**Background**

Network operators join switches in buildings up to 10 km apart, and want two separate 400G links from each 800G switch port. They need a hot-pluggable QSFP-DD optical transceiver that takes two duplex LC fibre cords. A technician swaps it by hand from the aisle while the switch runs. The maker assembles optical modules.

**Goals**

- Carry two independent 400G links over 10 km of single-mode fibre.
- Latch by itself on insertion. Release by one straight pull on a handle, without tools, with under 30 N and under 3 mm of travel. The release returns by itself.
- Hold in the cage against a 125 N pull on the cords. The handle bears 50 N.
- Draw at most 18 W at 3.3 V, with the case at up to 70 °C under the switch's sprung heat sink.
- Weigh at most 80 g.
- Leak little enough radio noise for a fully populated switch to pass its emission limits.

**Constraints**

- Cage: body 18.35 x 8.5 mm, 58.3 mm from the nose's shoulder to the tip. Two latch tabs, about 5 N each, hold the module's sides 18.6 mm behind that shoulder; the stop is at 48.2 mm.
- Host connector: card edge 16.4 mm wide and 1 mm thick, 2.25 mm from the belly face.
- Heat sink face: Ra 0.8.
- Outside the cage: no wider than the body, at most 3.4 mm past the heat sink face and 1.6 mm past the belly. The port face stands at most 38 mm ahead of the shoulder.
- Handle: at most 40 mm ahead of the port face, and at most 1 mm outside that height envelope.
- Ports: LC to IEC 61754-20, 6.25 mm apart within each duplex pair.
- Volume: 50,000 a year.
- Labour: final assembly is by hand. Fibres can be aligned only on the open bench, never inside a closed case.

# The design

Lengths run from the nose's shoulder toward the contacts, and heights from the seam between the case halves, with the heat sink face below. All sizes are in mm.

## What the brief asks of the structure

Three loads matter: 125 N from the cords to the cage, 50 N on the handle, and the plugs' ferrule springs, which I take as 5 N each. About 16 W must leave through one face: 9 W from the signal processor, 2 x 2 W from transmitters, 2 x 0.8 W from receivers, and the rest from the board.

## Fitting four ports and four optical units

**1. Ports lie on their sides, latches outward.** Four in a row need 3 x 6.25 + 4.69 = 23.4, and the body is 18.35 wide. Two rows of upright ports need 2 x (4.4 + 2.35) = 13.5 for plugs and latches. That is the whole nose height, with no wall between. Turned on their sides, the squares take 6.25 + 4.69 = 10.9 of height, and the channels for the latch ears reach 8.1 from the centre line. Within the half width of 9.175 that leaves 1.07 of wall to catch them.

**2. The optical units sit in the nose.** Each link uses a bought transmitter 5.4 wide and a receiver 5 wide, both 4.5 high. Four abreast take 20.8, too wide for the body. Two rows with three pads take 2 x 4.5 + 3 x 0.6 = 10.8, too high for the body's 8.5. In the 13.5 nose they leave 1.35 of metal below and at least 0.75 above. Ports, receptacles and units in line put the port face 34 ahead of the shoulder.

**3. The processor hangs on the heat sink side of the board.** The card's height is given, so the belly side has 2.25, or 1.35 under a 0.9 roof. The processor is 2 high. On the other side the stack closes: 2 of zinc, 1.25 of pad, 2 of processor, 1 of board and 2.25 of belly make 8.5.

## Case and ports

**4. Two zinc castings and a separate port block.** Machining from solid would mean cutting latch pockets and 0.55 wide gasket grooves 50,000 times a year. Cast aluminium is lighter, but walls of 0.6 are hard to fill. Zinc fills them, and the mass limit allows it. Shell and cover part at the body's mid-height, mostly behind the latch arms, and their channels open to the seam, so neither needs slides.

With ports cast into the halves, the seam would cut the upper two and put its mismatch into them. The port block is one piece, with cores along the ports. Draft of 0.5 degrees over 13.7 of depth costs 0.12 a side, while a 4.56 plug in a 4.69 port has 0.065 a side. So three lands in each port are cast with stock and milled to size.

**5. Cord pull stays in the castings.** The plug's ears catch in the block's side windows. The block's lugs overlap keys in both halves by 0.8 a side. The halves hold the cage's tabs on four shoulders, each 1.25 high with 0.35 of square depth outside the latch arm: 125 / (4 x 1.25 x 0.35) = 71 MPa bearing, against about 220 yield. At the keys I estimate 90 MPa in bending, still to be tested.

## Release

**6. A pull slider, not a swinging bail.** A bail's legs would stand beside the ports, where the plug levers project. A flat slider runs under the port block and along both sides.

It is one piece of half-hard 304 strip, 0.5 thick. Its arms dip 0.75 to let the cage's tabs in. Wedges at 23 degrees then lift the tabs: after the 1.6 stroke the wedge face stands at 9.08 from the centre line, 0.33 above the square shoulder. The wedge is 1.77 long, so the tab never rests on its crest. The slider's cheeks then meet the port block, and further pull draws the module out.

Two springs, 1.7 in diameter and 10 long, push on tabs lanced from the arms. At 1.2 N/mm they give 2.7 N each at rest and 4.6 N when pulled. With friction of 0.2, release takes 2 x (4.6 + 5 x tan 34°) = 16 N, leaving out the arms' rubbing on the pocket floors.

**7. A soft pull tab.** TPU is moulded round the slider's tongue and through four 2.2 holes. It is 2 thick, with its top level with the floor of the lower ports, and bends away under a plug's clip.

## Heat and radio noise

**8. Pads into thick zinc.** The processor's pad is 11 x 11, squeezed from 1.5 to 1.25. At 10 W/m K it costs 9 x 0.00125 / (10 x 0.000121) = 9 °C. The shell's floor is 3.65 thick between nose and processor, to lead the optics' heat to the heat sink face. A pad behind the core converter feeds the cover.

**9. Gaskets where the case opens.** Conductive silicone cords lie in seam grooves, squeezed from 1 to 0.8. A band round the port block's spigot is squeezed from 0.65 to 0.5.

## Fibre joint and board

**10. Receptacles are welded to the units on the bench.** Each 304 receptacle holds a bought zirconia sleeve. Once aligned and welded, it is glued into a reamed seat in the port block. Flexes to the board take up the remaining error.

**11. The board is held by its bare margins.** Ledges and stepped posts bear on its edges over 0.4 or less. Its waist fits round the cover's screw bosses and legs, which take the plugging force.

## Making

- Shell and cover: zinc die casting, tapped and nickel plated; the shell's heat sink face is milled.
- Port block: zinc die casting with slides; lands milled and seats reamed in one set-up; nickel plated.
- Slider: progressive die, one thickness, inside bend radius 0.5.
- Pull tab: insert moulding, parted in its middle plane.
- Return springs: coiled from 0.3 stainless wire.
- Receptacles: turned from bar, with flange and bores in one chucking.
- Pads and port gasket: steel-rule die. Seam cords: extruded and cut.
- Board: FR4, routed and reflowed.
- Bought: processor, optical units, sleeves, flexes and five M1.6 x 7 screws.

## Assembly

1. Mould the tab on the slider. Raise the slider's lanced tabs through the slots in the shell's nose and push it back.
2. Lay springs, seam gaskets and the lower pads in the shell.
3. Put the gasket on the port block. Glue in the welded receptacles and units, with a pad between the rows, and solder the flexes to the board.
4. Lower this group into the shell and drive the tail screw. The slider can no longer reach its entry slots.
5. Add the upper pads, and the cover with its nose gaskets. Drive two screws from each side; each has at least 2 diameters of thread.

## Check against the brief

- **Two 400G links over 10 km:** to be tested.
- **Cage, card and LC sizes:** met as given for the body, 18.35 x 8.5 x 58.3, latch at 18.6, stop at 48.2, card 16.4 x 1 at 2.25 from the belly, and LC pitch, 6.25. The latch and stop positions must be checked against the current standard before tooling, and the ports' other sizes against IEC 61754-20.
- **Heat sink face, Ra 0.8:** met by milling.
- **Nose envelope:** missed in width: draft takes the cover's nose to about 18.40 near the belly, against 18.35, so its sides must be trimmed as the shell's are. The heights are at their limits, 3.4 and 1.6, with nothing spare; castings and slider must be drawn smaller there by their tolerance. Port face met, at 34 against 38.
- **Handle:** met, 33.5 ahead of the ports at rest, 35.1 when pulled, against 40, and 0.75 outside the envelope, against 1.
- **Release:** travel met at 1.6, against 3. Force is 16 N by calculation, to be tested with real cages. I expect scatter of about 0.23 to use most of the wedge's 0.33 of spare lift.
- **Latching and self-return:** to be tested; 5.4 N is left at rest to beat friction.
- **125 N on the cords:** to be tested; the keys are the weak place.
- **50 N on the handle:** to be tested. The pierced tongue sees 50 / (5.2 x 0.5) = 19 MPa, but the bends at the cheeks carry more, above all in a slanted pull.
- **18 W:** met by the power budget, at 16 W.
- **Case at 70 °C:** to be tested. I estimate 82 to 85 °C at the optical units, whose limit is 85. This comes of putting them in the nose, away from the heat sink, and stays open: the top of that range leaves no margin, so the nose needs a better heat path to the shell's floor, or the units a higher rating.
- **Mass:** met, 69 g against 80.
- **Emissions:** to be tested.
- **50,000 a year, assembled by hand:** not costed. Fibres are aligned on the open bench, as asked.
- **Tool-free swap in a running switch:** no screw is undone; the electrical surge is to be tested.

design.py (build123d, millimetres) builds the pieces and their assembly, and ends with product, the parts list, where each made piece names the folder of its shop programs. Its other words: bodies: what moves as one, the first standing still; joins: how the copies of a body hold; joints: a tree, each at 0 in the pose drawn; flexible: thin and springy; stops: copies that meet at the end of a range; springs: their two ends; order: each copy with the way it comes from, and how far; show: about six seconds of the product at work; stands: false if it is held, hung or bolted down; mounted: what a wall, door or bench holds; part_of: the larger machine; yearly: how many are made in a year; spec: the ratings, loads, sizes and flows of such a product; turn: leaves its place by turning; tools: tool points with their payload; tolerances: datums, sizes and fits that matter, by piece.

FILE: design.py
from math import radians, tan

from build123d import *


# x runs from the nose's shoulder toward the contacts; heights are from the seam of shell and cover.
# The seam lies at half the body's height, mostly behind the slider's arms
HALF_W, HALF_H, TIP_X = 18.35 / 2, 8.5 / 2, 58.3  # QSFP-DD module: section, and shoulder to tip, where lip and card end
LATCH_X, STOP_X = 18.6, 48.2  # QSFP-DD: shoulders for the cage's spring tabs, and for its stop
FACE_X, STEP_X, JOINT_X = -34, -27.3, -25.2  # port face, cover's front edge, port block's shoulders
NOSE_BOTTOM, NOSE_TOP, NOSE_LEAN = -HALF_H - 3.4, HALF_H + 1.6, 0.2  # QSFP-DD envelope outside the cage
LIP_TOP, LIP_END, LIP_LEAD, LIP_CORNER = -2.65, -3.25, 1.6, 0.4
RIM_X, RIM_Z, RIM_W, WELL_X, WELL_Z = 53.8, -2, 0.65, 55, -3.3  # the lip's recess, between two rims
LEG_X, TONGUE_X, TONGUE_Y, TONGUE_Z = 47, 51.2, 7.3, 3.15
SCOOP_X, SCOOP_L, SCOOP_Y, SCOOP_DEPTH = -6.8, 12.4, 4.4, 0.6
NICK_X, NICKS, NICK_PITCH, NICK_L, NICK_W = -16.5, 5, 3.2, 2.4, 0.45
DRAFT, CORE_DRAFT, SEAT_DRAFT, LEAD_ANGLE = 1, 1.5, 0.5, 15
EDGE_R, CORNER_R, FIT, PLAY, GAP, LEAST_WALL = 0.3, 0.5, 0.05, 0.1, 0.15, 0.6

# LC ports to IEC 61754-20, on their sides with the latches outward; each duplex pair stands upright
PORT_Y, PORT_Z, LC_PITCH, PORT_W, PORT_R = 3.7, -0.9, 6.25, 4.69, 0.2
LAND_W, LAND_STOCK, PORT_CUTTER = 1.6, 0.35, 3
CATCH, WINDOW_END, PORT_DEPTH, OPTICAL_PLANE = 4.8, 7.6, 13.7, 14.8
LEVER_W, EARS_W, SLOT_W, EARS_Y = 3.5, 4.6, 3.3, 8.1
BLOCK_BOTTOM, BLOCK_TOP, NOTCH_L, NOTCH_R = -6.15, 6.35, 3, 1.6
MARK_X, MARK_Y, MARK_D, MARK_DEPTH = 3.3, 5.6, 2.1, 0.25
RELIEF, RELIEF_Y, RELIEF_Z = 0.15, 2.4, 5.85

# The port block's rear: lugs, a spigot for its gasket with reamed seats for the receptacles, and a tail for its screw
BLOCK_L, TENON_Y, LUG_Y, SPIGOT_L, SEAT_D = 14.7, 6.8, 7.7, 1.6, 2.9
TAIL_L, TAIL_W, TAIL_Z = 3.4, 3.2, (-3.6, 0.1)
FLANGE_X = FACE_X + BLOCK_L + SPIGOT_L

# Rooms inside the castings; in the nose, their half heights are from the middle of the ports
BAY_Y, RING_Y, FLANGE_Y, OPTICS_Y, FLEX_Y, TRAY_Y, ROOM_Y, THROAT_Y = 7.8, 7, 6, 5.75, 5.45, 6.15, 6.7, 5.7
BAY_H, SILL_H, OPTICS_H = 5.55, 4.75, 5.4
FLOOR, SPREADER_Z, ROOF, EAVES = -3.25, -0.6, 3.35, 5.25
SPREADER_X, BOSS_X, WALL_X, KEY_T = -1.3, 43.6, 45.9, 1
POST_XS, POST_L, POST_Y, WALL_GAP = (2.4, 42.2), 2, 6.05, 0.15
MARGIN_Y, LANE_GAP = 6.2, 0.3  # the castings bear on the board's bare margins only

# Latch slider
STRIP_T, BEND_R, STROKE = 0.5, 0.5, 1.6
ARM_Y, CHANNEL_Y, ARM_Z, ARM_LOW, WEDGE_Z = 8.9, 8.45, 2.35, -3.3, 1  # ARM_Y is the middle of the strip
BRIDGE_Z, RECESS_Z = NOSE_BOTTOM + STRIP_T / 2, PORT_Z + BLOCK_BOTTOM
CHEEK_FRONT, CHEEK_REAR, CHEEK_SLANT, HEEL_X = JOINT_X + STROKE, -16, 2.3, -2.4
DIP_X, DIP, DIP_ANGLE, ARM_END = 13.1, 0.75, 18, 18.1
WEDGE_RISE, WEDGE_ANGLE, TIP_ANGLE, WEDGE_END = 0.75, 23, 15, 21.6
DIP_Y = ARM_Y - DIP
POCKET_Y = DIP_Y - STRIP_T / 2  # the arms are toed in and ride on the pockets' floors
SHOULDER_Y = 8.75
WINDOW_XS, WINDOW_Z, WINDOW = (-9.2, -5.9), -1.2, 2.1
LANCE_X, LANCE_Y = WINDOW_XS[1] + WINDOW / 2 - BEND_R - STRIP_T / 2, 7.15
SIDE_SLOT_X = (-8.8, -7.4)
APRON_X, APRON_Y, ANCHOR_X, ANCHOR_Y = -34, 9, -40.3, 7
BEND_RELIEF_X, BEND_RELIEF_Y = CHEEK_FRONT - 1, 7.8
KEY_HOLE_X, KEY_HOLE_YS, KEY_HOLE_D = -38.2, (-4.8, -1.6, 1.6, 4.8), 2.2
SPRING_D, SPRING_WIRE, SPRING_L, SPRING_Y = 1.7, 0.3, 10, 7.75
SPRING_X = LANCE_X - STRIP_T / 2 - SPRING_L

# Pull tab: its top is level with the floor of the lower ports, and it bends away under a plug's clip
TAB_X, TAB_Z, TAB_L, TAB_T, TAB_R, TAB_BOW = -35.9, BRIDGE_Z, 31.6, 2, 4.5, 1.2
GRIP_X, GRIP_L, GRIP_W, GRIP_RS = -13.1, 10.4, 13, (4.5, 1.2)
SEAM = TAB_T / 2 - TAB_Z  # height of the seam above the floor

# Board; its edge is the QSFP-DD card
CARD_W, BOARD_T, BOARD_Z, CARD_END, CARD_BEVEL, CARD_CORNER = 16.4, 1, 1, TIP_X, 0.3, 0.3
CARD_STEP_X, CARD_STEP = 50, 0.35
BOARD_X, BOARD_Y, GUSSET = 0.3, 6.6, 1.25
DSP_X, DSP_W, DSP_H = 19.6, 12, 2

# Optical units and their flexes; pads and gaskets, drawn before they are squeezed
UNIT_X, UNIT_L, UNIT_W, UNIT_Y, RECEIVER_W = -14.1, 10.5, 5.4, 2.8, 5
LEDGE_L, LEDGE_T, TERMINAL_H = 1.2, 0.4, 3.1
FLEX_T, FLEX_W, FLEX_END, FLEX_ARCH, FLEX_R = 0.1, 5.1, 5.3, 0.9, 0.6
FLEX_LANDS, FLEX_PITCH = 13, 0.4  # a row for four lanes and their grounds, and one behind it for the supply lines
OPTICS_PAD_T, OPTICS_GAP, DSP_PAD_T, DSP_GAP, KERB = 0.75, 0.6, 1.5, 1.25, 0.8
CONVERTER_PAD_X, CONVERTER_PAD_L, CONVERTER_PAD_W = 32, 10, 5
GASKET_T, SQUEEZED, SEAL_W, SEAL_R, GROOVE_W, RING_W, RING_GAP = 1, 0.8, 0.4, 0.19, 0.55, 0.65, 0.5
SEAL_X, SEAL_Y, SEAL_L = 21.7, TRAY_Y + LEAST_WALL + GROOVE_W / 2, 44
NOSE_SEAL_X, NOSE_SEAL_Y, NOSE_SEAL_L = -10.25, OPTICS_Y + LEAST_WALL + GROOVE_W / 2, 13
UNIT_H, BASE_H = OPTICS_H - 1.5 * OPTICS_GAP, OPTICS_H - OPTICS_GAP
NEST_Z = BOARD_Z - DSP_H - DSP_GAP

# LC receptacle
BARREL_D, BARREL_X, FLANGE_D, FLANGE_T, BORE_D, MOUTH_D, MOUTH_L = SEAT_D - 0.02, -23.2, 4, 0.6, 1.65, 1.4, 0.5
FERRULE_D, SLEEVE_D, SLEEVE_L, LEAD_IN, BARREL_LEAD = 1.25, 1.6, 6.8, 0.15, 0.3
NECK_X = FLANGE_X + FLANGE_T

# Screws M1.6 x 7
SCREW_D, SCREW_PITCH, SCREW_L, HEAD_D, HEAD_H, CLEAR_D = 1.6, 0.35, 7, 2.4, 0.55, 1.8
SCREW_X, SCREW_Y, SCREW_Z = 45.3, 7.3, 3.55  # set in from the corners to leave metal round the heads
NOSE_SCREW_X, NOSE_SCREW_Y, NOSE_SCREW_Z, TAP_DEPTH, PILOT_DEPTH = -2.2, 7, -3.8, 3.75, 4.3
TAIL_SCREW_X = FLANGE_X + TAIL_L - TAIL_W / 2

SIDES = (-1, 1)
CUT = Mode.SUBTRACT
PORTS = [(s * PORT_Y, row * LC_PITCH / 2) for row in SIDES for s in SIDES]
SCREWS = [(SCREW_X, s * SCREW_Y) for s in SIDES]
NOSE_SCREWS = [(NOSE_SCREW_X, s * NOSE_SCREW_Y) for s in SIDES]

# Corners of the slider with their radii: half the bridge as (x, y, r), an arm as (x, z, r)
BRIDGE = [(ANCHOR_X, ANCHOR_Y, 1), (APRON_X, ANCHOR_Y, 0.3), (APRON_X, APRON_Y, 1), (BEND_RELIEF_X, APRON_Y, 0.3),
          (BEND_RELIEF_X, BEND_RELIEF_Y, 0.3), (CHEEK_FRONT, BEND_RELIEF_Y, 0.3)]
ARM = [(CHEEK_FRONT, ARM_Z, 0.4), (ARM_END, ARM_Z, 0.25), (ARM_END, WEDGE_Z, 0.25), (WEDGE_END, WEDGE_Z, 0.25),
       (WEDGE_END, -WEDGE_Z, 0.25), (ARM_END, -WEDGE_Z, 0.25), (ARM_END, -ARM_Z, 0.25), (HEEL_X, -ARM_Z, 0.25),
       (HEEL_X, ARM_LOW, 0.3), (CHEEK_REAR + CHEEK_SLANT, ARM_LOW, 0.5), (CHEEK_REAR, ARM_LOW - CHEEK_SLANT, 0.5)]


def run(height, angle):
    """How far a face that leans by the angle moves over its height."""
    return abs(height) * tan(radians(angle))


def outline(corners):
    """A face from corners (u, v) or (u, v, radius)."""
    with BuildSketch() as face:
        with BuildLine():
            Polyline(*[c[:2] for c in corners], close=True)
        make_face()
        for u, v, r in (c for c in corners if len(c) == 3):
            fillet(face.vertices().sort_by_distance((u, v, 0))[0], r)
    return face.sketch


def both_sides(corners):
    """Half an outline, closed by its mirror image."""
    return corners + [(c[0], -c[1], *c[2:]) for c in reversed(corners)]


def strip(points, radius, thickness):
    """The edge view of a bent strip along its middle line."""
    with BuildSketch() as face:
        with BuildLine():
            FilletPolyline(*points, radius=radius)
        trace(line_width=thickness)
    return face.sketch


def level(zs):
    """The plane at height zs[0] that faces zs[1]."""
    return Plane((0, 0, zs[0]), (1, 0, 0), (0, 0, zs[1] - zs[0]))


def pad(xs, ys, zs, draft=CORE_DRAFT, r=0, mode=Mode.ADD, end_r=0):
    """A rectangle with corners r at zs[0], extruded with draft to zs[1], where end_r rounds it.
    ys: a half width, or (inner, outer) for one on each side."""
    inner, outer = ys if isinstance(ys, tuple) else (-ys, ys)
    with BuildPart() as feature:
        with BuildSketch() as face:
            with Locations(*{(sum(xs) / 2, s * (inner + outer) / 2) for s in SIDES}):
                Rectangle(xs[1] - xs[0], outer - inner)
            if r:
                fillet(face.vertices(), r)
        extrude(amount=abs(zs[1] - zs[0]), taper=draft)
        if end_r:
            fillet(feature.edges().group_by(Axis.Z)[-1], end_r)
    add(level(zs) * feature.part, mode=mode)


def post(places, d, zs, draft=CORE_DRAFT, mode=Mode.ADD):
    """Round bosses or holes of diameter d at zs[0], with draft to zs[1]."""
    height, base = abs(zs[1] - zs[0]), (Align.CENTER, Align.CENTER, Align.MIN)
    with Locations(*[level(zs).location * Pos(*place) for place in places]):
        if draft:
            Cone(d / 2, d / 2 - run(height, draft), height, align=base, mode=mode)
        else:
            Cylinder(d / 2, height, align=base, mode=mode)


def groove(x, y, length, way):
    """Grooves in the seam for a pair of gaskets."""
    pad((x - length / 2 - GAP, x + length / 2 + GAP), (y - GROOVE_W / 2, y + GROOVE_W / 2), (0, way * SQUEEZED * GASKET_T), DRAFT, SEAL_R, CUT)


def half_housing(profile, channel, way, room_y, depth):
    """What shell (way -1) and cover (way 1) share: sides, slider channels, latch pockets and rooms."""
    bay, sill, optics = (PORT_Z + way * h for h in (BAY_H, SILL_H, OPTICS_H))
    with BuildPart() as pockets:
        extrude(outline([(DIP_X - STROKE, POCKET_Y), (LATCH_X, POCKET_Y), (LATCH_X, SHOULDER_Y),
                         (LATCH_X + run(1, 90 - WEDGE_ANGLE), SHOULDER_Y + 1), (DIP_X - STROKE, SHOULDER_Y + 1)]), ARM_Z + PLAY, taper=SEAT_DRAFT)
        mirror(about=Plane.XZ)
    with BuildPart() as half:
        extrude(Plane.XZ * outline([c[:2] for c in profile]), HALF_W + 1, dir=(0, -1, 0))
        side = Plane((0, -HALF_W, way * HALF_H), (1, 0, 0), (0, -1, -way * run(1, DRAFT)))
        split(bisect_by=side, keep=Keep.BOTTOM)
        bed = Plane((0, -CHANNEL_Y, 0), (1, 0, 0), (0, -1, -way * run(1, SEAT_DRAFT)))
        extrude(bed * outline(channel), 1, dir=(0, -1, 0), mode=CUT)
        mirror(about=Plane.XZ)
        fillet([e for e in half.edges().filter_by(Axis.X) if way * e.center().Z > HALF_H - FIT and e.length > 3], EDGE_R)
        extrude(Plane.XZ * outline(profile), HALF_W + 1, both=True, mode=Mode.INTERSECT)
        # latch pockets, which end in the shoulders that the cage holds
        add(level((0, way)) * pockets.part, mode=CUT)
        pad((ARM_END, WEDGE_END + 0.4), (POCKET_Y, HALF_W + 1), (0, way * (WEDGE_Z + 2 * PLAY)), SEAT_DRAFT, mode=CUT)
        # bay for the port block, with keys between its lugs; its gasket's seat, with a lead-in at the seam
        key_x = FACE_X + PORT_DEPTH
        pad((JOINT_X - 2, FACE_X + BLOCK_L + GAP), BAY_Y, (0, bay), SEAT_DRAFT, GAP, CUT)
        pad((key_x - KEY_T, key_x), (TENON_Y + PLAY, BAY_Y + 0.3), (bay, 0), SEAT_DRAFT)
        pad((key_x, FLANGE_X + GAP), RING_Y, (0, bay), SEAT_DRAFT, GAP, CUT)
        pad((key_x + PLAY, FLANGE_X + 2 * PLAY), RING_Y + run(1.2, LEAD_ANGLE), (0, way * 1.5), LEAD_ANGLE, mode=CUT)
        # rooms for flanges, necks (over a sill that backs the flanges), optics, flexes and board
        for xs, y, z in (((key_x, NECK_X + 2 * PLAY), FLANGE_Y, optics), ((key_x, UNIT_X + 2), FLEX_Y, sill),
                         ((UNIT_X - 0.2, UNIT_X + UNIT_L + 0.4), OPTICS_Y, optics), ((UNIT_X, 2), FLEX_Y, depth),
                         ((0, BOSS_X), room_y, depth), ((BOSS_X - 2, WALL_X), THROAT_Y, depth)):
            pad(xs, y, (0, z), DRAFT, CORNER_R, CUT, EDGE_R)
    return half.part


def make_shell(tapped=True):
    front, slant = JOINT_X + GAP, ARM_LOW - PLAY
    profile = [(front, RECESS_Z), (CHEEK_REAR, RECESS_Z), (CHEEK_REAR, NOSE_BOTTOM), (-NOSE_LEAN, NOSE_BOTTOM), (0, -HALF_H),
               (TIP_X - LIP_LEAD, -HALF_H), (TIP_X, LIP_END), (TIP_X, LIP_TOP), (RIM_X + RIM_Z - LIP_TOP, LIP_TOP), (RIM_X, RIM_Z),
               (LEG_X, RIM_Z), (LEG_X - PLAY, 0), (front + run(RECESS_Z, DRAFT), 0)]
    channel = [(FACE_X, -SEAM), (CHEEK_REAR, -SEAM), (CHEEK_REAR, slant - CHEEK_SLANT - PLAY, 0.5),
               (CHEEK_REAR + CHEEK_SLANT + PLAY, slant, 0.5), (HEEL_X + 0.6, slant), (HEEL_X + 0.6, -ARM_Z - PLAY),
               (DIP_X, -ARM_Z - PLAY), (DIP_X, 1), (FACE_X, 1)]
    spring_ys = (SPRING_Y - SPRING_D / 2 - FIT, HALF_W)
    with BuildPart() as shell:
        add(half_housing(profile, channel, -1, TRAY_Y, FLOOR))
        # the lip's corners lead it into the cage; its recess lies under the card
        plan = [(FACE_X, HALF_W), (TIP_X - LIP_LEAD, HALF_W), (TIP_X, HALF_W - LIP_CORNER)]
        extrude(outline(both_sides(plan)), SEAM, both=True, mode=Mode.INTERSECT)
        pad((STOP_X, WELL_X), HALF_W - RIM_W, (RIM_Z, WELL_Z), r=CORNER_R, mode=CUT, end_r=EDGE_R)
        # spring pockets, deeper where the slider's lances run, and the upright slots under them
        pad((SPRING_X - FIT / 2, LANCE_X), spring_ys, (0, WINDOW_Z - SPRING_D / 2 - FIT), DRAFT, mode=CUT)
        pad((sum(SIDE_SLOT_X) / 2, LANCE_X + 0.9), spring_ys, (0, WINDOW_Z - WINDOW / 2 - GAP), DRAFT, mode=CUT)
        pad(SIDE_SLOT_X, (SPRING_Y + 0.3, HALF_W + 1), (WINDOW_Z, -SEAM), DRAFT, mode=CUT)
        # gap for the port block, and the boss that its tail is screwed to
        pad((FACE_X, FACE_X + BLOCK_L + GAP), TENON_Y + PLAY, (PORT_Z - BAY_H, -SEAM), DRAFT, mode=CUT)
        post([(TAIL_SCREW_X, 0)], TAIL_W, (TAIL_Z[0], PORT_Z - BAY_H - PLAY), -CORE_DRAFT)
        # a thick floor leads the optics' heat to the heat sink; pedestal with a nest for the processor's pad
        r = DSP_W / 2 - 0.1
        pad((SPREADER_X, DSP_X - r - 0.2), TRAY_Y + 0.6, (FLOOR, SPREADER_Z), 10)
        pad((DSP_X - r - 1, DSP_X + r + 0.8), TRAY_Y + 0.3, (FLOOR, NEST_Z + KERB))
        pad((DSP_X - r, DSP_X + r), r, (NEST_Z + KERB, NEST_Z), r=CORNER_R, mode=CUT)
        # the rear wall rises between the cover's legs to the card, and closes the shield
        pad((WALL_X, LEG_X - PLAY), THROAT_Y - GAP, (0, BOARD_Z - WALL_GAP))
        # posts under the board's edges, stepped to clear its lanes
        for x in POST_XS:
            pad((x - POST_L / 2, x + POST_L / 2), (POST_Y - PLAY, ROOM_Y - FIT), (FLOOR, BOARD_Z - FIT), SEAT_DRAFT)
        pad((0, BOSS_X), MARGIN_Y, (BOARD_Z, BOARD_Z - LANE_GAP), mode=CUT)
        groove(SEAL_X, SEAL_Y, SEAL_L, -1)
        post(NOSE_SCREWS, HEAD_D + 2 * PLAY, (NOSE_SCREW_Z, NOSE_BOTTOM), -CORE_DRAFT, CUT)
        post(NOSE_SCREWS, CLEAR_D, (NOSE_SCREW_Z, 0), -DRAFT, CUT)
        post([(TAIL_SCREW_X, 0)], TAIL_W, (RECESS_Z, NOSE_BOTTOM), -LEAD_ANGLE, CUT)
        if tapped:
            with Locations(*SCREWS, (TAIL_SCREW_X, 0)):
                Hole(SCREW_D / 2)
    return shell.part

def make_cover(tapped=True):
    front, foot, board_top = JOINT_X + GAP, RIM_Z + GAP, BOARD_Z + BOARD_T
    profile = [(front + PLAY, 0), (LEG_X, 0), (LEG_X + PLAY, foot), (STOP_X - PLAY, foot), (STOP_X, TONGUE_Z), (TONGUE_X, TONGUE_Z),
               (TONGUE_X, HALF_H, EDGE_R), (0, HALF_H), (-FIT, NOSE_TOP, 0.2), (STEP_X, NOSE_TOP, 0.2), (STEP_X, EAVES), (front, EAVES)]
    channel = [(FACE_X, -1), (DIP_X, -1), (DIP_X, ARM_Z + PLAY), (FACE_X, ARM_Z + PLAY)]
    with BuildPart() as scoop:
        with BuildSketch(Plane.XZ):
            with BuildLine():
                arc = ThreePointArc((-SCOOP_L / 2, FIT), (0, -SCOOP_DEPTH), (SCOOP_L / 2, FIT))
                Line(arc @ 1, arc @ 0)
            make_face()
        extrude(amount=HALF_W + 1)
        extrude(outline([(-SCOOP_L / 2, -HALF_W - PLAY), (SCOOP_L / 2, -HALF_W - PLAY), (0, 0.2 - SCOOP_Y, 0.6)]), 1, both=True, mode=Mode.INTERSECT)
    with BuildPart() as cover:
        add(half_housing(profile, channel, 1, ROOM_Y, ROOF))
        # the tongue's sides, and the card's way out between the legs
        pad((STOP_X, TIP_X), (TONGUE_Y, HALF_W + 1), (TONGUE_Z, NOSE_TOP), 0, EDGE_R, CUT)
        pad((BOSS_X, TONGUE_X), THROAT_Y + run(foot, CORE_DRAFT), (foot, board_top + WALL_GAP), mode=CUT)
        pad((LEG_X - GAP, TONGUE_X), THROAT_Y + GUSSET, (foot, board_top + WALL_GAP), mode=CUT)
        # the bosses' corners are relieved for the round corners of the board's waist
        post([(BOSS_X, s * THROAT_Y) for s in SIDES], 2 * (CORNER_R - GAP), (0, board_top + WALL_GAP), mode=CUT)
        # triangular recess, and the row of nicks along the nose's far edge
        with Locations((SCOOP_X, 0, NOSE_TOP)):
            add(scoop.part, mode=CUT)
        with Locations((NICK_X, HALF_W, NOSE_TOP)), GridLocations(NICK_PITCH, 0, NICKS, 1):
            Box(NICK_L, 2 * NICK_W, 2 * SCOOP_DEPTH, mode=CUT)
        # room for the port block's roof, and ledges that the processor's pad presses the board against
        pad((STEP_X, FACE_X + BLOCK_L + GAP), TENON_Y + PLAY, (PORT_Z + BAY_H, EAVES), DRAFT, mode=CUT)
        for x, length in ((POST_XS[0], POST_L), (DSP_X, DSP_W), (POST_XS[1], POST_L)):
            pad((x - length / 2, x + length / 2), (MARGIN_Y, ROOM_Y + 0.3), (ROOF, board_top))
        # land for the converter's pad
        reach = CONVERTER_PAD_L / 2 + KERB
        pad((CONVERTER_PAD_X - reach, CONVERTER_PAD_X + reach), CONVERTER_PAD_W / 2 + KERB, (ROOF, board_top + DSP_GAP), r=CORNER_R)
        groove(NOSE_SEAL_X, NOSE_SEAL_Y, NOSE_SEAL_L, 1)
        post(SCREWS, HEAD_D + 2 * PLAY, (SCREW_Z, NOSE_TOP), -CORE_DRAFT, CUT)
        post(SCREWS, CLEAR_D, (SCREW_Z, 0), -CORE_DRAFT, CUT)
        if tapped:
            post(NOSE_SCREWS, SCREW_D, (0, TAP_DEPTH), 0, CUT)
            post(NOSE_SCREWS, SCREW_D - SCREW_PITCH, (0, PILOT_DEPTH), 0, CUT)
    return cover.part


def make_port_block(machined=True):
    """Origin in the middle of the port face. The ports' lands and the receptacles' seats are cast with stock and cut in one set-up."""
    shoulder, rows = JOINT_X - FACE_X, [(0, row * LC_PITCH / 2) for row in SIDES]
    square, tail_zs = (PORT_Y - PORT_W / 2, PORT_Y + PORT_W / 2), [z - PORT_Z for z in TAIL_Z]
    with BuildPart() as land:
        pad((PORT_W / 2 - LAND_STOCK, PORT_W / 2 + 1), LAND_W / 2, (PORT_DEPTH, 0), SEAT_DRAFT)
        split(bisect_by=Plane((PORT_W / 2 + 2 * PLAY, 0, 0), z_dir=(1, 0, run(1, LEAD_ANGLE))))
    with BuildPart() as port:
        # the square for the plug's frame has draft; three milled lands hold the plug at size, against the outer shoulders
        pad((square[0] - GAP, square[1] + PLAY), PORT_W / 2 + PLAY, (0, PORT_DEPTH), SEAT_DRAFT)
        fillet(port.edges().group_by(Axis.Z)[1], PORT_R)
        with Locations((PORT_Y, 0)), PolarLocations(0, 3, 90, 270):
            add(land.part, mode=CUT)
        if machined:
            pad(square, PORT_W / 2, (0, PORT_DEPTH), 0, PORT_CUTTER / 2)
        # a channel for the plug's lever and one for its ears
        pad((PORT_Y, EARS_Y), LEVER_W / 2, (0, PORT_DEPTH), SEAT_DRAFT)
        pad((TENON_Y, EARS_Y), EARS_W / 2, (0, WINDOW_END), SEAT_DRAFT)
    with BuildPart() as block:
        plan = [(0, TENON_Y), (NOTCH_L, TENON_Y, NOTCH_R), (NOTCH_L, HALF_W, EDGE_R), (shoulder, HALF_W), (shoulder, TENON_Y), (BLOCK_L, TENON_Y)]
        extrude(Plane.XY.offset(BLOCK_BOTTOM) * outline(both_sides(plan)), BLOCK_TOP - BLOCK_BOTTOM, dir=(0, 0, 1))
        fillet([e for e in block.edges().filter_by(Plane.XY) if e.center().X < shoulder - FIT], 0.2)
        # the roof steps down under the cover; lugs stand on the shell's floor before and behind the keys
        pad((STEP_X - FACE_X - GAP, BLOCK_L), HALF_W, (EAVES - FIT - PORT_Z, BLOCK_TOP + 1), 0, mode=CUT)
        for xs in ((shoulder, PORT_DEPTH - KEY_T - 2 * PLAY), (PORT_DEPTH, BLOCK_L)):
            pad(xs, LUG_Y, (-BAY_H, BAY_H - PLAY), 0)
        with BuildSketch(Plane.YZ.offset(BLOCK_L)):
            RectangleRounded(2 * (RING_Y - RING_GAP), 2 * (BAY_H - RING_GAP), EDGE_R)
        extrude(amount=SPIGOT_L)
        pad((BLOCK_L, BLOCK_L + SPIGOT_L + TAIL_L), TAIL_W / 2, tail_zs, 0, CORNER_R)
        post([(TAIL_SCREW_X - FACE_X, 0)], CLEAR_D, tail_zs, -DRAFT, CUT)
        with Locations(*[Plane.YZ.location * Pos(*row) * Rot(0, 0, turn) for row in rows for turn in (0, 180)]):
            add(port.part, mode=CUT)
        # shallow reliefs beside the middle wall
        pad((0, RELIEF), (square[0] + FIT, RELIEF_Y), (BLOCK_BOTTOM, RELIEF_Z), 0, mode=CUT)
        # side windows, whose front edges catch the ears
        window = both_sides([(0, SLOT_W / 2), (CATCH, SLOT_W / 2), (CATCH, EARS_W / 2), (WINDOW_END, EARS_W / 2)])
        with BuildSketch(*[Plane.XZ.offset(s * HALF_W) for s in SIDES]):
            with Locations(*rows):
                add(outline(window))
        extrude(amount=HALF_W - EARS_Y + PLAY, both=True, mode=CUT)
        with BuildSketch(Plane.YZ.offset(PORT_DEPTH)):
            with Locations(*PORTS):
                Circle(SEAT_D / 2 - (0 if machined else LAND_STOCK))
        extrude(amount=BLOCK_L + SPIGOT_L - PORT_DEPTH, taper=0 if machined else CORE_DRAFT, mode=CUT)
        # two pointed dimples in the roof
        with BuildSketch(Plane.XY.offset(BLOCK_TOP)):
            with Locations(*[(MARK_X, s * MARK_Y) for s in SIDES]):
                Circle(MARK_D / 2)
                RectangleRounded(MARK_D / 2 - FIT, MARK_D / 2 - FIT, 0.2, align=Align.MIN)
        extrude(amount=-MARK_DEPTH, mode=CUT)
    return block.part


def make_slider():
    radius = BEND_R + STRIP_T / 2
    root_y, root_z = ARM_Y - radius, BRIDGE_Z + radius
    crest_x, crest_y = LATCH_X + run(WEDGE_RISE, 90 - WEDGE_ANGLE), DIP_Y + WEDGE_RISE
    path = [(CHEEK_FRONT, ARM_Y), (DIP_X, ARM_Y), (DIP_X + run(DIP, 90 - DIP_ANGLE), DIP_Y), (LATCH_X, DIP_Y),
            (crest_x, crest_y), (crest_x + 2, crest_y - run(2, TIP_ANGLE))]
    with BuildPart() as arm:
        # the arm dips to let the cage's tab in; the wedge that lifts it is longer than the stroke, so the tab
        # never rests on the crest, and the tip turns in again to pass the cage's mouth
        extrude(strip(path, radius, STRIP_T), -BRIDGE_Z, both=True)
        extrude(Plane.XZ * outline([(CHEEK_FRONT, root_z), *ARM, (CHEEK_REAR, root_z)]), HALF_W + 1, both=True, mode=Mode.INTERSECT)
        bend = strip([(root_y - 1, BRIDGE_Z), (ARM_Y, BRIDGE_Z), (ARM_Y, root_z + 0.5)], radius, STRIP_T)
        extrude(Plane.YZ.offset(CHEEK_FRONT) * bend, CHEEK_REAR - CHEEK_FRONT, dir=(1, 0, 0))
        with BuildSketch(Plane.XZ):
            with Locations((WINDOW_XS[0], WINDOW_Z)):
                RectangleRounded(WINDOW, WINDOW, STRIP_T / 2)
            with Locations((WINDOW_XS[1], WINDOW_Z)):
                Rectangle(WINDOW, WINDOW)
        extrude(amount=-HALF_W, mode=CUT)
        # the rear window is lanced and bent in, as the spring's seat
        lance = strip([(LANCE_X + 1, ARM_Y), (LANCE_X, ARM_Y), (LANCE_X, LANCE_Y)], radius, STRIP_T)
        extrude(Plane.XY.offset(WINDOW_Z) * lance, WINDOW / 2, both=True)
    with BuildPart() as slider:
        with BuildSketch(Plane.XY.offset(BRIDGE_Z)):
            add(outline(both_sides([*BRIDGE, (CHEEK_FRONT, root_y), (CHEEK_REAR, root_y)])))
        extrude(amount=STRIP_T / 2, both=True)
        add(arm.part)
        mirror(arm.part, about=Plane.XZ)
        with Locations(*[(KEY_HOLE_X, y) for y in KEY_HOLE_YS]):
            Hole(KEY_HOLE_D / 2)
    return slider.part


def make_pull_tab(keyed=True):
    """Origin in the middle of its rear face."""
    with BuildPart() as tab:
        with BuildSketch() as plan:
            with BuildLine():
                sides = Polyline((TAB_BOW - TAB_L, -HALF_W), (0, -HALF_W), (0, HALF_W), (TAB_BOW - TAB_L, HALF_W))
                ThreePointArc(sides @ 1, (-TAB_L, 0), sides @ 0)
            make_face()
            fillet(plan.vertices().group_by(Axis.X)[0], TAB_R)
            add(outline(both_sides([(GRIP_X + s * GRIP_L / 2, GRIP_W / 2, r) for s, r in zip(SIDES, GRIP_RS)])), mode=CUT)
        extrude(amount=TAB_T / 2, both=True)
        fillet(tab.edges().filter_by(Plane.XY), EDGE_R)
        if keyed:  # the rubber runs through the holes of the slider's tongue
            with Locations((-TAB_X, 0, -TAB_Z)):
                add(make_slider(), mode=CUT)
    return tab.part


def tube(outer, inner, length):
    with BuildPart() as part:
        with BuildSketch():
            Circle(outer / 2)
            Circle(inner / 2, mode=CUT)
        extrude(amount=length)
    return part.part


def plate(length, width, thickness, r=CORNER_R):
    with BuildPart() as part:
        with BuildSketch():
            RectangleRounded(length, width, r)
        extrude(amount=thickness)
    return part.part


def make_spring():
    return tube(SPRING_D, SPRING_D - 2 * SPRING_WIRE, SPRING_L)


def make_board():
    """Its waist fits round the cover's screw bosses and legs, which take the plugging force; the card's edge is bevelled on both
    faces to lift the host's contacts."""
    front, rear, waist, root = BOSS_X - GAP, STOP_X + PLAY, THROAT_Y - GAP, CARD_W / 2 + CARD_STEP
    with BuildPart() as board:
        plan = [(BOARD_X, BOARD_Y, CORNER_R), (front, BOARD_Y, CORNER_R - PLAY), (front, waist, CORNER_R), (rear - GUSSET, waist, CORNER_R),
                (rear, waist + GUSSET, CORNER_R), (rear, root), (CARD_STEP_X - CARD_STEP, root), (CARD_STEP_X, CARD_W / 2, CORNER_R),
                (CARD_END - CARD_CORNER, CARD_W / 2), (CARD_END, CARD_W / 2 - CARD_CORNER)]
        extrude(outline(both_sides(plan)), BOARD_T, dir=(0, 0, 1))
        chamfer(board.edges().filter_by(Axis.Y).group_by(Axis.X)[-1], CARD_BEVEL)
    return board.part


def make_processor():
    return plate(DSP_W, DSP_W, DSP_H, 0.2)


def make_processor_pad():
    return plate(DSP_W - 1, DSP_W - 1, DSP_PAD_T)


def make_converter_pad():
    """Lies on the board behind the core converter, between the lanes."""
    return plate(CONVERTER_PAD_L, CONVERTER_PAD_W, DSP_PAD_T)


def make_optics_pad():
    return plate(UNIT_L - 0.5, 2 * UNIT_Y + UNIT_W - 0.4, OPTICS_PAD_T)


def cord(length):
    with BuildPart() as gasket:
        with BuildSketch(Plane.YZ):
            RectangleRounded(SEAL_W, GASKET_T, SEAL_R, align=(Align.CENTER, Align.MIN))
        extrude(amount=length / 2, both=True)
    return gasket.part


def make_seam_gasket():
    return cord(SEAL_L)


def make_nose_gasket():
    return cord(NOSE_SEAL_L)


def make_port_gasket():
    """A band round the port block's spigot, which shell and cover close on."""
    length, width = 2 * (RING_Y - RING_GAP), 2 * (BAY_H - RING_GAP)
    with BuildPart() as gasket:
        add(plate(length + 2 * RING_W, width + 2 * RING_W, GASKET_T))
        add(plate(length, width, GASKET_T, EDGE_R), mode=CUT)
    return gasket.part


def make_receptacle():
    """Along z from its mouth; the lip at the mouth keeps the sleeve in."""
    length, flange, r = UNIT_X - BARREL_X, NECK_X - BARREL_X, BARREL_D / 2
    with BuildPart() as receptacle:
        section = [(MOUTH_D / 2 + LEAD_IN, 0), (r - BARREL_LEAD, 0), (r, BARREL_LEAD), (r, flange - FLANGE_T), (FLANGE_D / 2, flange - FLANGE_T),
                   (FLANGE_D / 2, flange), (r, flange), (r, length), (BORE_D / 2, length), (BORE_D / 2, MOUTH_L),
                   (MOUTH_D / 2, MOUTH_L - run((BORE_D - MOUTH_D) / 2, 20)), (MOUTH_D / 2, LEAD_IN)]
        revolve(Plane.XZ * outline(section), Axis.Z)
    return receptacle.part


def make_sleeve():
    return tube(SLEEVE_D, FERRULE_D, SLEEVE_L)


def optical_unit(side, width):
    """A sealed box that gives off its heat through its base, with its fibre stub in front and its terminals on top of
    a ledge behind; origin under the middle of its front."""
    with BuildPart() as unit:
        pad((0, UNIT_L), width / 2, (0, UNIT_H), 0, 0.3)
        pad((UNIT_L, UNIT_L + LEDGE_L), FLEX_W / 2 - 0.2, (TERMINAL_H - LEDGE_T, TERMINAL_H), 0)
        for d, tip in ((SLEEVE_D, BARREL_X + MOUTH_L + SLEEVE_L + 2 * PLAY), (FERRULE_D, FACE_X + OPTICAL_PLANE)):
            with BuildSketch(Plane.YZ):
                with Locations((side * (PORT_Y - UNIT_Y), BASE_H - LC_PITCH / 2)):
                    Circle(d / 2)
            extrude(amount=tip - UNIT_X)
    return unit.part


def make_transmitter():
    return optical_unit(1, UNIT_W)


def make_receiver():
    return optical_unit(-1, RECEIVER_W)


def flex_jumper(row, *bends):
    """From a unit's terminals to the board, x from the ledge's end; its bends lie clear of both solder joints."""
    with BuildPart() as flex:
        z = PORT_Z + row * (BASE_H - TERMINAL_H - FLEX_T / 2)
        path = [(PLAY - LEDGE_L, z), (FLEX_R + PLAY, z), *bends, (FLEX_END - UNIT_X - UNIT_L - LEDGE_L, bends[-1][1])]
        extrude(Plane.XZ * strip(path, FLEX_R, FLEX_T), FLEX_W / 2, both=True)
    return flex.part


def make_upper_flex():
    z = BOARD_Z + BOARD_T + FLEX_T / 2
    return flex_jumper(1, (1, z + FLEX_ARCH), (2.2, z + FLEX_ARCH), (2.8, z))


def make_lower_flex():
    return flex_jumper(-1, (1.3, BOARD_Z - FLEX_T / 2))


def make_screw():
    with BuildPart() as screw:
        post([(0, 0)], HEAD_D, (0, HEAD_H), 0)
        fillet(screw.edges().sort_by(Axis.Z)[-1], 0.2)
        post([(0, 0)], SCREW_D, (0, -SCREW_L), 0)
        for x, y in ((0.75, 0.22), (0.22, 0.75)):
            pad((-x, x), y, (HEAD_H, -0.1), 10, mode=CUT)
    return screw.part


def at(x=0, y=0, z=0, turn=(0, 0, 0)):
    """A place whose height is given from the seam."""
    return Location((x, y, SEAM + z), turn)

if __name__ == "__main__":
    ALONG_X, OVER = (0, 90, 0), (180, 0, 0)
    rows = [at(UNIT_X, 0, PORT_Z, turn) * Pos(0, 0, -BASE_H) for turn in (OVER, (0, 0, 0))]  # bases toward cover and shell
    spring, screw, receptacle, sleeve = make_spring(), make_screw(), make_receptacle(), make_sleeve()
    transmitter, receiver, optics_pad = make_transmitter(), make_receiver(), make_optics_pad()
    assembly = Compound(children=[
        at() * make_shell(),  # Shell-1
        at() * make_cover(),  # Cover-1
        at(FACE_X, 0, PORT_Z) * make_port_block(),  # Port block-1
        at() * make_slider(),  # Latch slider-1
        at(TAB_X, 0, TAB_Z) * make_pull_tab(),  # Pull tab-1
        *[at(SPRING_X, s * SPRING_Y, WINDOW_Z, ALONG_X) * spring for s in SIDES],  # Return spring
        at(0, 0, BOARD_Z + BOARD_T, OVER) * make_board(),  # Circuit board-1
        at(DSP_X, 0, BOARD_Z, OVER) * make_processor(),  # Signal processor-1
        at(DSP_X, 0, BOARD_Z - DSP_H, OVER) * make_processor_pad(),  # Processor thermal pad-1
        *[row * Pos(0, UNIT_Y) * transmitter for row in rows],  # Transmitter
        *[row * Pos(0, -UNIT_Y) * receiver for row in rows],  # Receiver
        *[row * Pos(UNIT_L / 2, 0, -OPTICS_PAD_T) * optics_pad for row in rows],  # Optics thermal pad
        at(UNIT_X + UNIT_L / 2, 0, PORT_Z - OPTICS_PAD_T / 2) * optics_pad,  # Optics thermal pad-3
        *[at(BARREL_X, y, PORT_Z + z, ALONG_X) * receptacle for y, z in PORTS],  # LC receptacle
        *[at(BARREL_X + MOUTH_L, y, PORT_Z + z, ALONG_X) * sleeve for y, z in PORTS],  # Split sleeve
        *[at(UNIT_X + UNIT_L + LEDGE_L, s * UNIT_Y) * make_upper_flex() for s in SIDES],  # Upper flex
        *[at(UNIT_X + UNIT_L + LEDGE_L, s * UNIT_Y) * make_lower_flex() for s in SIDES],  # Lower flex
        at(FLANGE_X - GASKET_T - 2 * PLAY, 0, PORT_Z, (0, 90, 90)) * make_port_gasket(),  # Port shield gasket-1
        *[at(SEAL_X, s * SEAL_Y, -SQUEEZED * GASKET_T) * make_seam_gasket() for s in SIDES],  # Seam shield gasket
        *[at(NOSE_SEAL_X, s * NOSE_SEAL_Y, SQUEEZED * GASKET_T, OVER) * make_nose_gasket() for s in SIDES],  # Nose shield gasket
        *[at(x, y, SCREW_Z) * screw for x, y in SCREWS],  # Screw
        at(*NOSE_SCREWS[0], NOSE_SCREW_Z, OVER) * screw,  # Screw-3
        at(*NOSE_SCREWS[1], NOSE_SCREW_Z, OVER) * screw,  # Screw-4
        at(TAIL_SCREW_X, 0, TAIL_Z[1]) * screw,  # Screw-5
        at(CONVERTER_PAD_X, 0, BOARD_Z + BOARD_T) * make_converter_pad(),  # Converter thermal pad-1
    ])


def copies(name, count):
    return [f"{name}-{n + 1}" for n in range(count)]


def thread(start, end, male=False):
    return {"male": male, "d": SCREW_D, "pitch": SCREW_PITCH, "from": start, "to": end}


def faces(band, *points, **finish):
    """Plane faces, each by a point on it, that are held to plus or minus the band."""
    return [{"at": list(point), "place": band, **finish} for point in points]


def casting_limits(way, own):
    """Datums are seam, slider bed and port block key; held are the faces that set the latch and squeeze pads and gaskets."""
    return {"datums": [[30, 8, 0], [3, CHANNEL_Y, way], [FACE_X + PORT_DEPTH, LUG_Y - 0.4, 4 * way]],
            "features": faces(0.06, (16, POCKET_Y, way)) + own
            + faces(0.08, (LATCH_X, DIP_Y, way * 1.8), (-8, 0, PORT_Z + way * OPTICS_H), (FLANGE_X - 0.7, 0, PORT_Z + way * BAY_H))}


UP, DOWN, FRONT, REAR = [0, 0, 1], [0, 0, -1], [-1, 0, 0], [1, 0, 0]
UNITS = ["Receiver-2", "Transmitter-2", "Transmitter-1", "Receiver-1"]  # in the order of PORTS
FLEXES = copies("Lower flex", 2) + copies("Upper flex", 2)

product = {
    "name": "800G QSFP-DD 2xLR4 optical transceiver",
    "yearly": 50000,
    "pieces": {
        "Shell": {"folder": "shell", "material": "zinc", "finish": "nickel",
                  "threads": [*[thread([x, y, 0], [x, y, -HALF_H]) for x, y in SCREWS], thread([TAIL_SCREW_X, 0, TAIL_Z[0]], [TAIL_SCREW_X, 0, RECESS_Z])]},
        "Cover": {"folder": "cover", "material": "zinc", "finish": "nickel", "threads": [thread([x, y, 0], [x, y, TAP_DEPTH]) for x, y in NOSE_SCREWS]},
        "Port block": {"folder": "port_block", "material": "zinc", "finish": "nickel"},
        # the slider's strip is ordered half-hard to ASTM A666, and yields at 760 MPa
        "Latch slider": {"folder": "slider", "material": "stainless steel 304", "finish": "stainless steel"},
        "Pull tab": {"folder": "pull_tab", "material": "TPU", "finish": "#3470c4 plastic"},
        "Return spring": {"folder": "spring", "material": "stainless steel 304", "finish": "stainless steel"},
        # the fingers are hard gold over nickel; all 100G lanes run on the two faces, over two ground planes
        "Circuit board": {"folder": "board", "material": "FR4", "finish": "green plastic"},
        "LC receptacle": {"folder": "receptacle", "material": "stainless steel 304", "finish": "stainless steel"},
        # the pads' silicone is soft and ceramic-filled (10 W/m K), the gaskets' is filled with nickel-graphite
        "Processor thermal pad": {"folder": "processor_pad", "material": "silicone", "finish": "grey rubber"},
        "Converter thermal pad": {"folder": "converter_pad", "material": "silicone", "finish": "grey rubber"},
        "Optics thermal pad": {"folder": "optics_pad", "material": "silicone", "finish": "grey rubber"},
        "Port shield gasket": {"folder": "port_gasket", "material": "silicone", "finish": "black rubber"},
        "Seam shield gasket": {"folder": "seam_gasket", "material": "silicone", "finish": "black rubber"},
        "Nose shield gasket": {"folder": "nose_gasket", "material": "silicone", "finish": "black rubber"},
        "Signal processor": {"bought": "800G PAM4 DSP, BGA 12 x 12, 9 W", "finish": "black plastic", "grams": 0.8},
        # the units' boxes are gold-plated iron-nickel-cobalt, made to order in these sizes and for a base at up to 85 C; inside are the
        # modulators' bias tees and loads, and the receivers' output capacitors
        "Transmitter": {"bought": "400G LR4 TOSA, 4 cooled EML lasers with multiplexer, isolator and fibre stub, 2 W",
                        "finish": "gold", "material": "stainless steel", "grams": 1.3},
        "Receiver": {"bought": "400G LR4 ROSA, demultiplexer, 4 photodiodes, amplifier and fibre stub, 0.8 W",
                     "finish": "gold", "material": "stainless steel", "grams": 1.1},
        "Split sleeve": {"bought": "LC split sleeve 1.25 x 6.8, zirconia", "finish": "white plastic", "material": "ceramic", "grams": 0.03},
        "Upper flex": {"bought": "two-layer polyimide flex jumper 5.1 x 10.7, four 100G lanes over ground and 8 supply lines",
                       "finish": "#c8781e plastic", "flexible": True, "grams": 0.01},
        "Lower flex": {"bought": "two-layer polyimide flex jumper 5.1 x 11.4, four 100G lanes over ground and 8 supply lines",
                       "finish": "#c8781e plastic", "flexible": True, "grams": 0.02},
        "Screw": {"bought": "precision cross-head screw M1.6x7, head 2.4, stainless, thread lock", "finish": "stainless steel", "material": "stainless steel",
                  "threads": [thread([0, 0, 0], [0, 0, -SCREW_L], male=True)]},
    },
    "bodies": {"module": ["Shell-1"], "latch": ["Latch slider-1", "Pull tab-1"]},
    "joins": [
        ["Pull tab-1", "Latch slider-1", "overmould"],
        ["Signal processor-1", "Circuit board-1", "solder"],
        *[[part, "Port block-1", "glue"] for part in copies("LC receptacle", 4)],
        *[[part, seat, "glue"] for part, seat in zip(copies("Optics thermal pad", 3), ("Transmitter-1", "Shell-1", "Transmitter-2"))],  # self-adhesive
        ["Converter thermal pad-1", "Circuit board-1", "glue"],
        *[[part, unit, "weld"] for part, unit in zip(copies("LC receptacle", 4), UNITS)],
        *[[flex, end, "solder"] for flex, unit in zip(FLEXES, UNITS) for end in (unit, "Circuit board-1")],
    ],
    "joints": [{"name": "release", "type": "slide", "on": "module", "moves": "latch", "at": [0, 0, SEAM], "axis": FRONT, "range": [0, STROKE]}],
    "stops": [{"joint": "release", "at": 0, "between": ["Latch slider-1", "Shell-1"]},
              {"joint": "release", "at": STROKE, "between": ["Latch slider-1", "Port block-1"]}],
    "springs": [{"copy": name, "from": ["module", [SPRING_X, s * SPRING_Y, SEAM + WINDOW_Z]],
                 "to": ["latch", [SPRING_X + SPRING_L, s * SPRING_Y, SEAM + WINDOW_Z]]}
                for name, s in zip(copies("Return spring", 2), SIDES)],
    "order": [
        {"put": ["Shell-1"]},
        # the tab is moulded round the tongue, not pushed on
        {"group": "latch", "steps": [{"put": ["Latch slider-1"]}, {"put": ["Pull tab-1"], "from": FRONT, "travel": 10}]},
        {"put": ["@latch"], "turn": {"at": [CHEEK_REAR, 0, SEAM + BRIDGE_Z], "axis": [0, -1, 0], "angle": 14}, "from": FRONT, "travel": 50},
        {"put": [*copies("Return spring", 2), *copies("Seam shield gasket", 2), "Processor thermal pad-1", "Optics thermal pad-2"], "from": UP, "travel": 15},
        {"group": "engine", "steps": [
            {"put": ["Port block-1"]},
            {"put": ["Port shield gasket-1"], "from": REAR, "travel": 8},
            *[{"group": f"port {n}", "steps": [{"put": [unit]}, {"put": [f"Split sleeve-{n}"], "from": FRONT, "travel": 10},
                                               {"put": [f"LC receptacle-{n}"], "from": FRONT, "travel": 12},
                                               {"put": [flex], "from": UP if n < 3 else DOWN, "travel": 5}]}
              for n, (unit, flex) in enumerate(zip(UNITS, FLEXES), 1)],
            *[{"put": [f"@port {n}"], "from": REAR, "travel": 12} for n in (1, 2)],
            {"put": ["Optics thermal pad-3"], "from": UP, "travel": 8},
            *[{"put": [f"@port {n}"], "from": REAR, "travel": 22} for n in (3, 4)],
            {"group": "board", "steps": [{"put": ["Circuit board-1"]}, {"put": ["Signal processor-1"], "from": DOWN, "travel": 5}]},
            {"put": ["@board"], "from": REAR, "travel": 6}]},
        {"put": ["@engine"], "from": UP, "travel": 15},
        {"put": ["Screw-5", "Optics thermal pad-1", "Converter thermal pad-1"], "from": UP, "travel": 14},
        {"group": "cover", "steps": [{"put": ["Cover-1"]}, {"put": copies("Nose shield gasket", 2), "from": DOWN, "travel": 5}]},
        {"put": ["@cover"], "from": UP, "travel": 12},
        {"put": copies("Screw", 2), "from": UP, "travel": 10},
        {"put": ["Screw-3", "Screw-4"], "from": DOWN, "travel": 14},
    ],
    "show": [{"move": {"release": to}, "seconds": seconds} for to, seconds in ((STROKE, 2), (0, 1), (STROKE, 2), (0, 1))],
    "tolerances": {
        "Shell": casting_limits(-1, faces(0.04, (DSP_X, 0, -HALF_H), ra=0.8)
                                + faces(0.07, (DSP_X, 0, NEST_Z), (SEAL_X, SEAL_Y, -SQUEEZED * GASKET_T))),
        "Cover": casting_limits(1, faces(0.06, (DSP_X, 0, HALF_H), (DSP_X, BOARD_Y - 0.2, BOARD_Z + BOARD_T))),
        "Circuit board": {"datums": [[WELL_X, 0, 0], [WELL_X, CARD_W / 2, BOARD_T / 2], [STOP_X + PLAY, CARD_W / 2, BOARD_T / 2]],
                          "features": faces(0.07, (WELL_X, 0, BOARD_T))
                          + faces(0.1, (WELL_X, -CARD_W / 2, BOARD_T / 2), (BOSS_X - GAP, BOARD_Y - CORNER_R, BOARD_T / 2))},
        "Port block": {"datums": [[TAIL_SCREW_X - FACE_X, HEAD_D / 2, TAIL_Z[0] - PORT_Z], [BLOCK_L, *PORTS[3]], [BLOCK_L + SPIGOT_L, PORT_Y, 0]],
                       "features": [*[{"at": [BLOCK_L, y, z], "size": "H7", "position": 0.05} for y, z in PORTS],
                                    *faces(0.02, *[(6, PORT_Y, (LC_PITCH + s * PORT_W) / 2) for s in SIDES]),
                                    *faces(0.08, (CATCH, EARS_Y + 0.5, LC_PITCH / 2 + 2), (PORT_DEPTH, LUG_Y - 0.4, 0), (10, LUG_Y - 0.4, -BAY_H))]},
        "Latch slider": {"datums": [[17, DIP_Y - STRIP_T / 2, 0], [JOINT_X, 0, BRIDGE_Z + STRIP_T / 2], [CHEEK_REAR, 5, BRIDGE_Z]],
                         "features": faces(0.16, (LATCH_X + 1, DIP_Y + STRIP_T / 2 + run(1, WEDGE_ANGLE), 0))},
        "LC receptacle": {"datums": [[BARREL_D / 2, 0, 2], [FLANGE_D / 2 - 0.2, 0, FLANGE_X - BARREL_X]],
                          "features": [{"at": [BARREL_D / 2, 0, 2], "size": "h8"}, {"at": [BORE_D / 2, 0, 4], "size": "H11", "position": 0.05},
                                       *faces(0.03, (FLANGE_D / 2 - 0.2, 0, NECK_X - BARREL_X))]},
    },
    "stands": False,
    "mounted": ["Shell-1"],  # the cage holds shell and cover alike
    "part_of": "network switch",
    "spec": {
        "mates": [["Shell-1", "QSFP-DD module"], ["Port block-1", "LC adapter"]],
        "swap": {"pull": FRONT, "grip": "Pull tab-1", "release": "release", "tools": False},
        "volts": 3.3, "watts": 16, "grams": 69, "celsius": [0, 70],
        "work": [{"drive": "release", "by": "finger", "out": "release", "travel": STROKE, "newtons": 16}],  # to lift both tabs of the cage
        "loads": [{"on": "Pull tab-1", "newtons": 50, "way": FRONT}, {"on": "Port block-1", "newtons": 125, "way": FRONT}],
    },
}
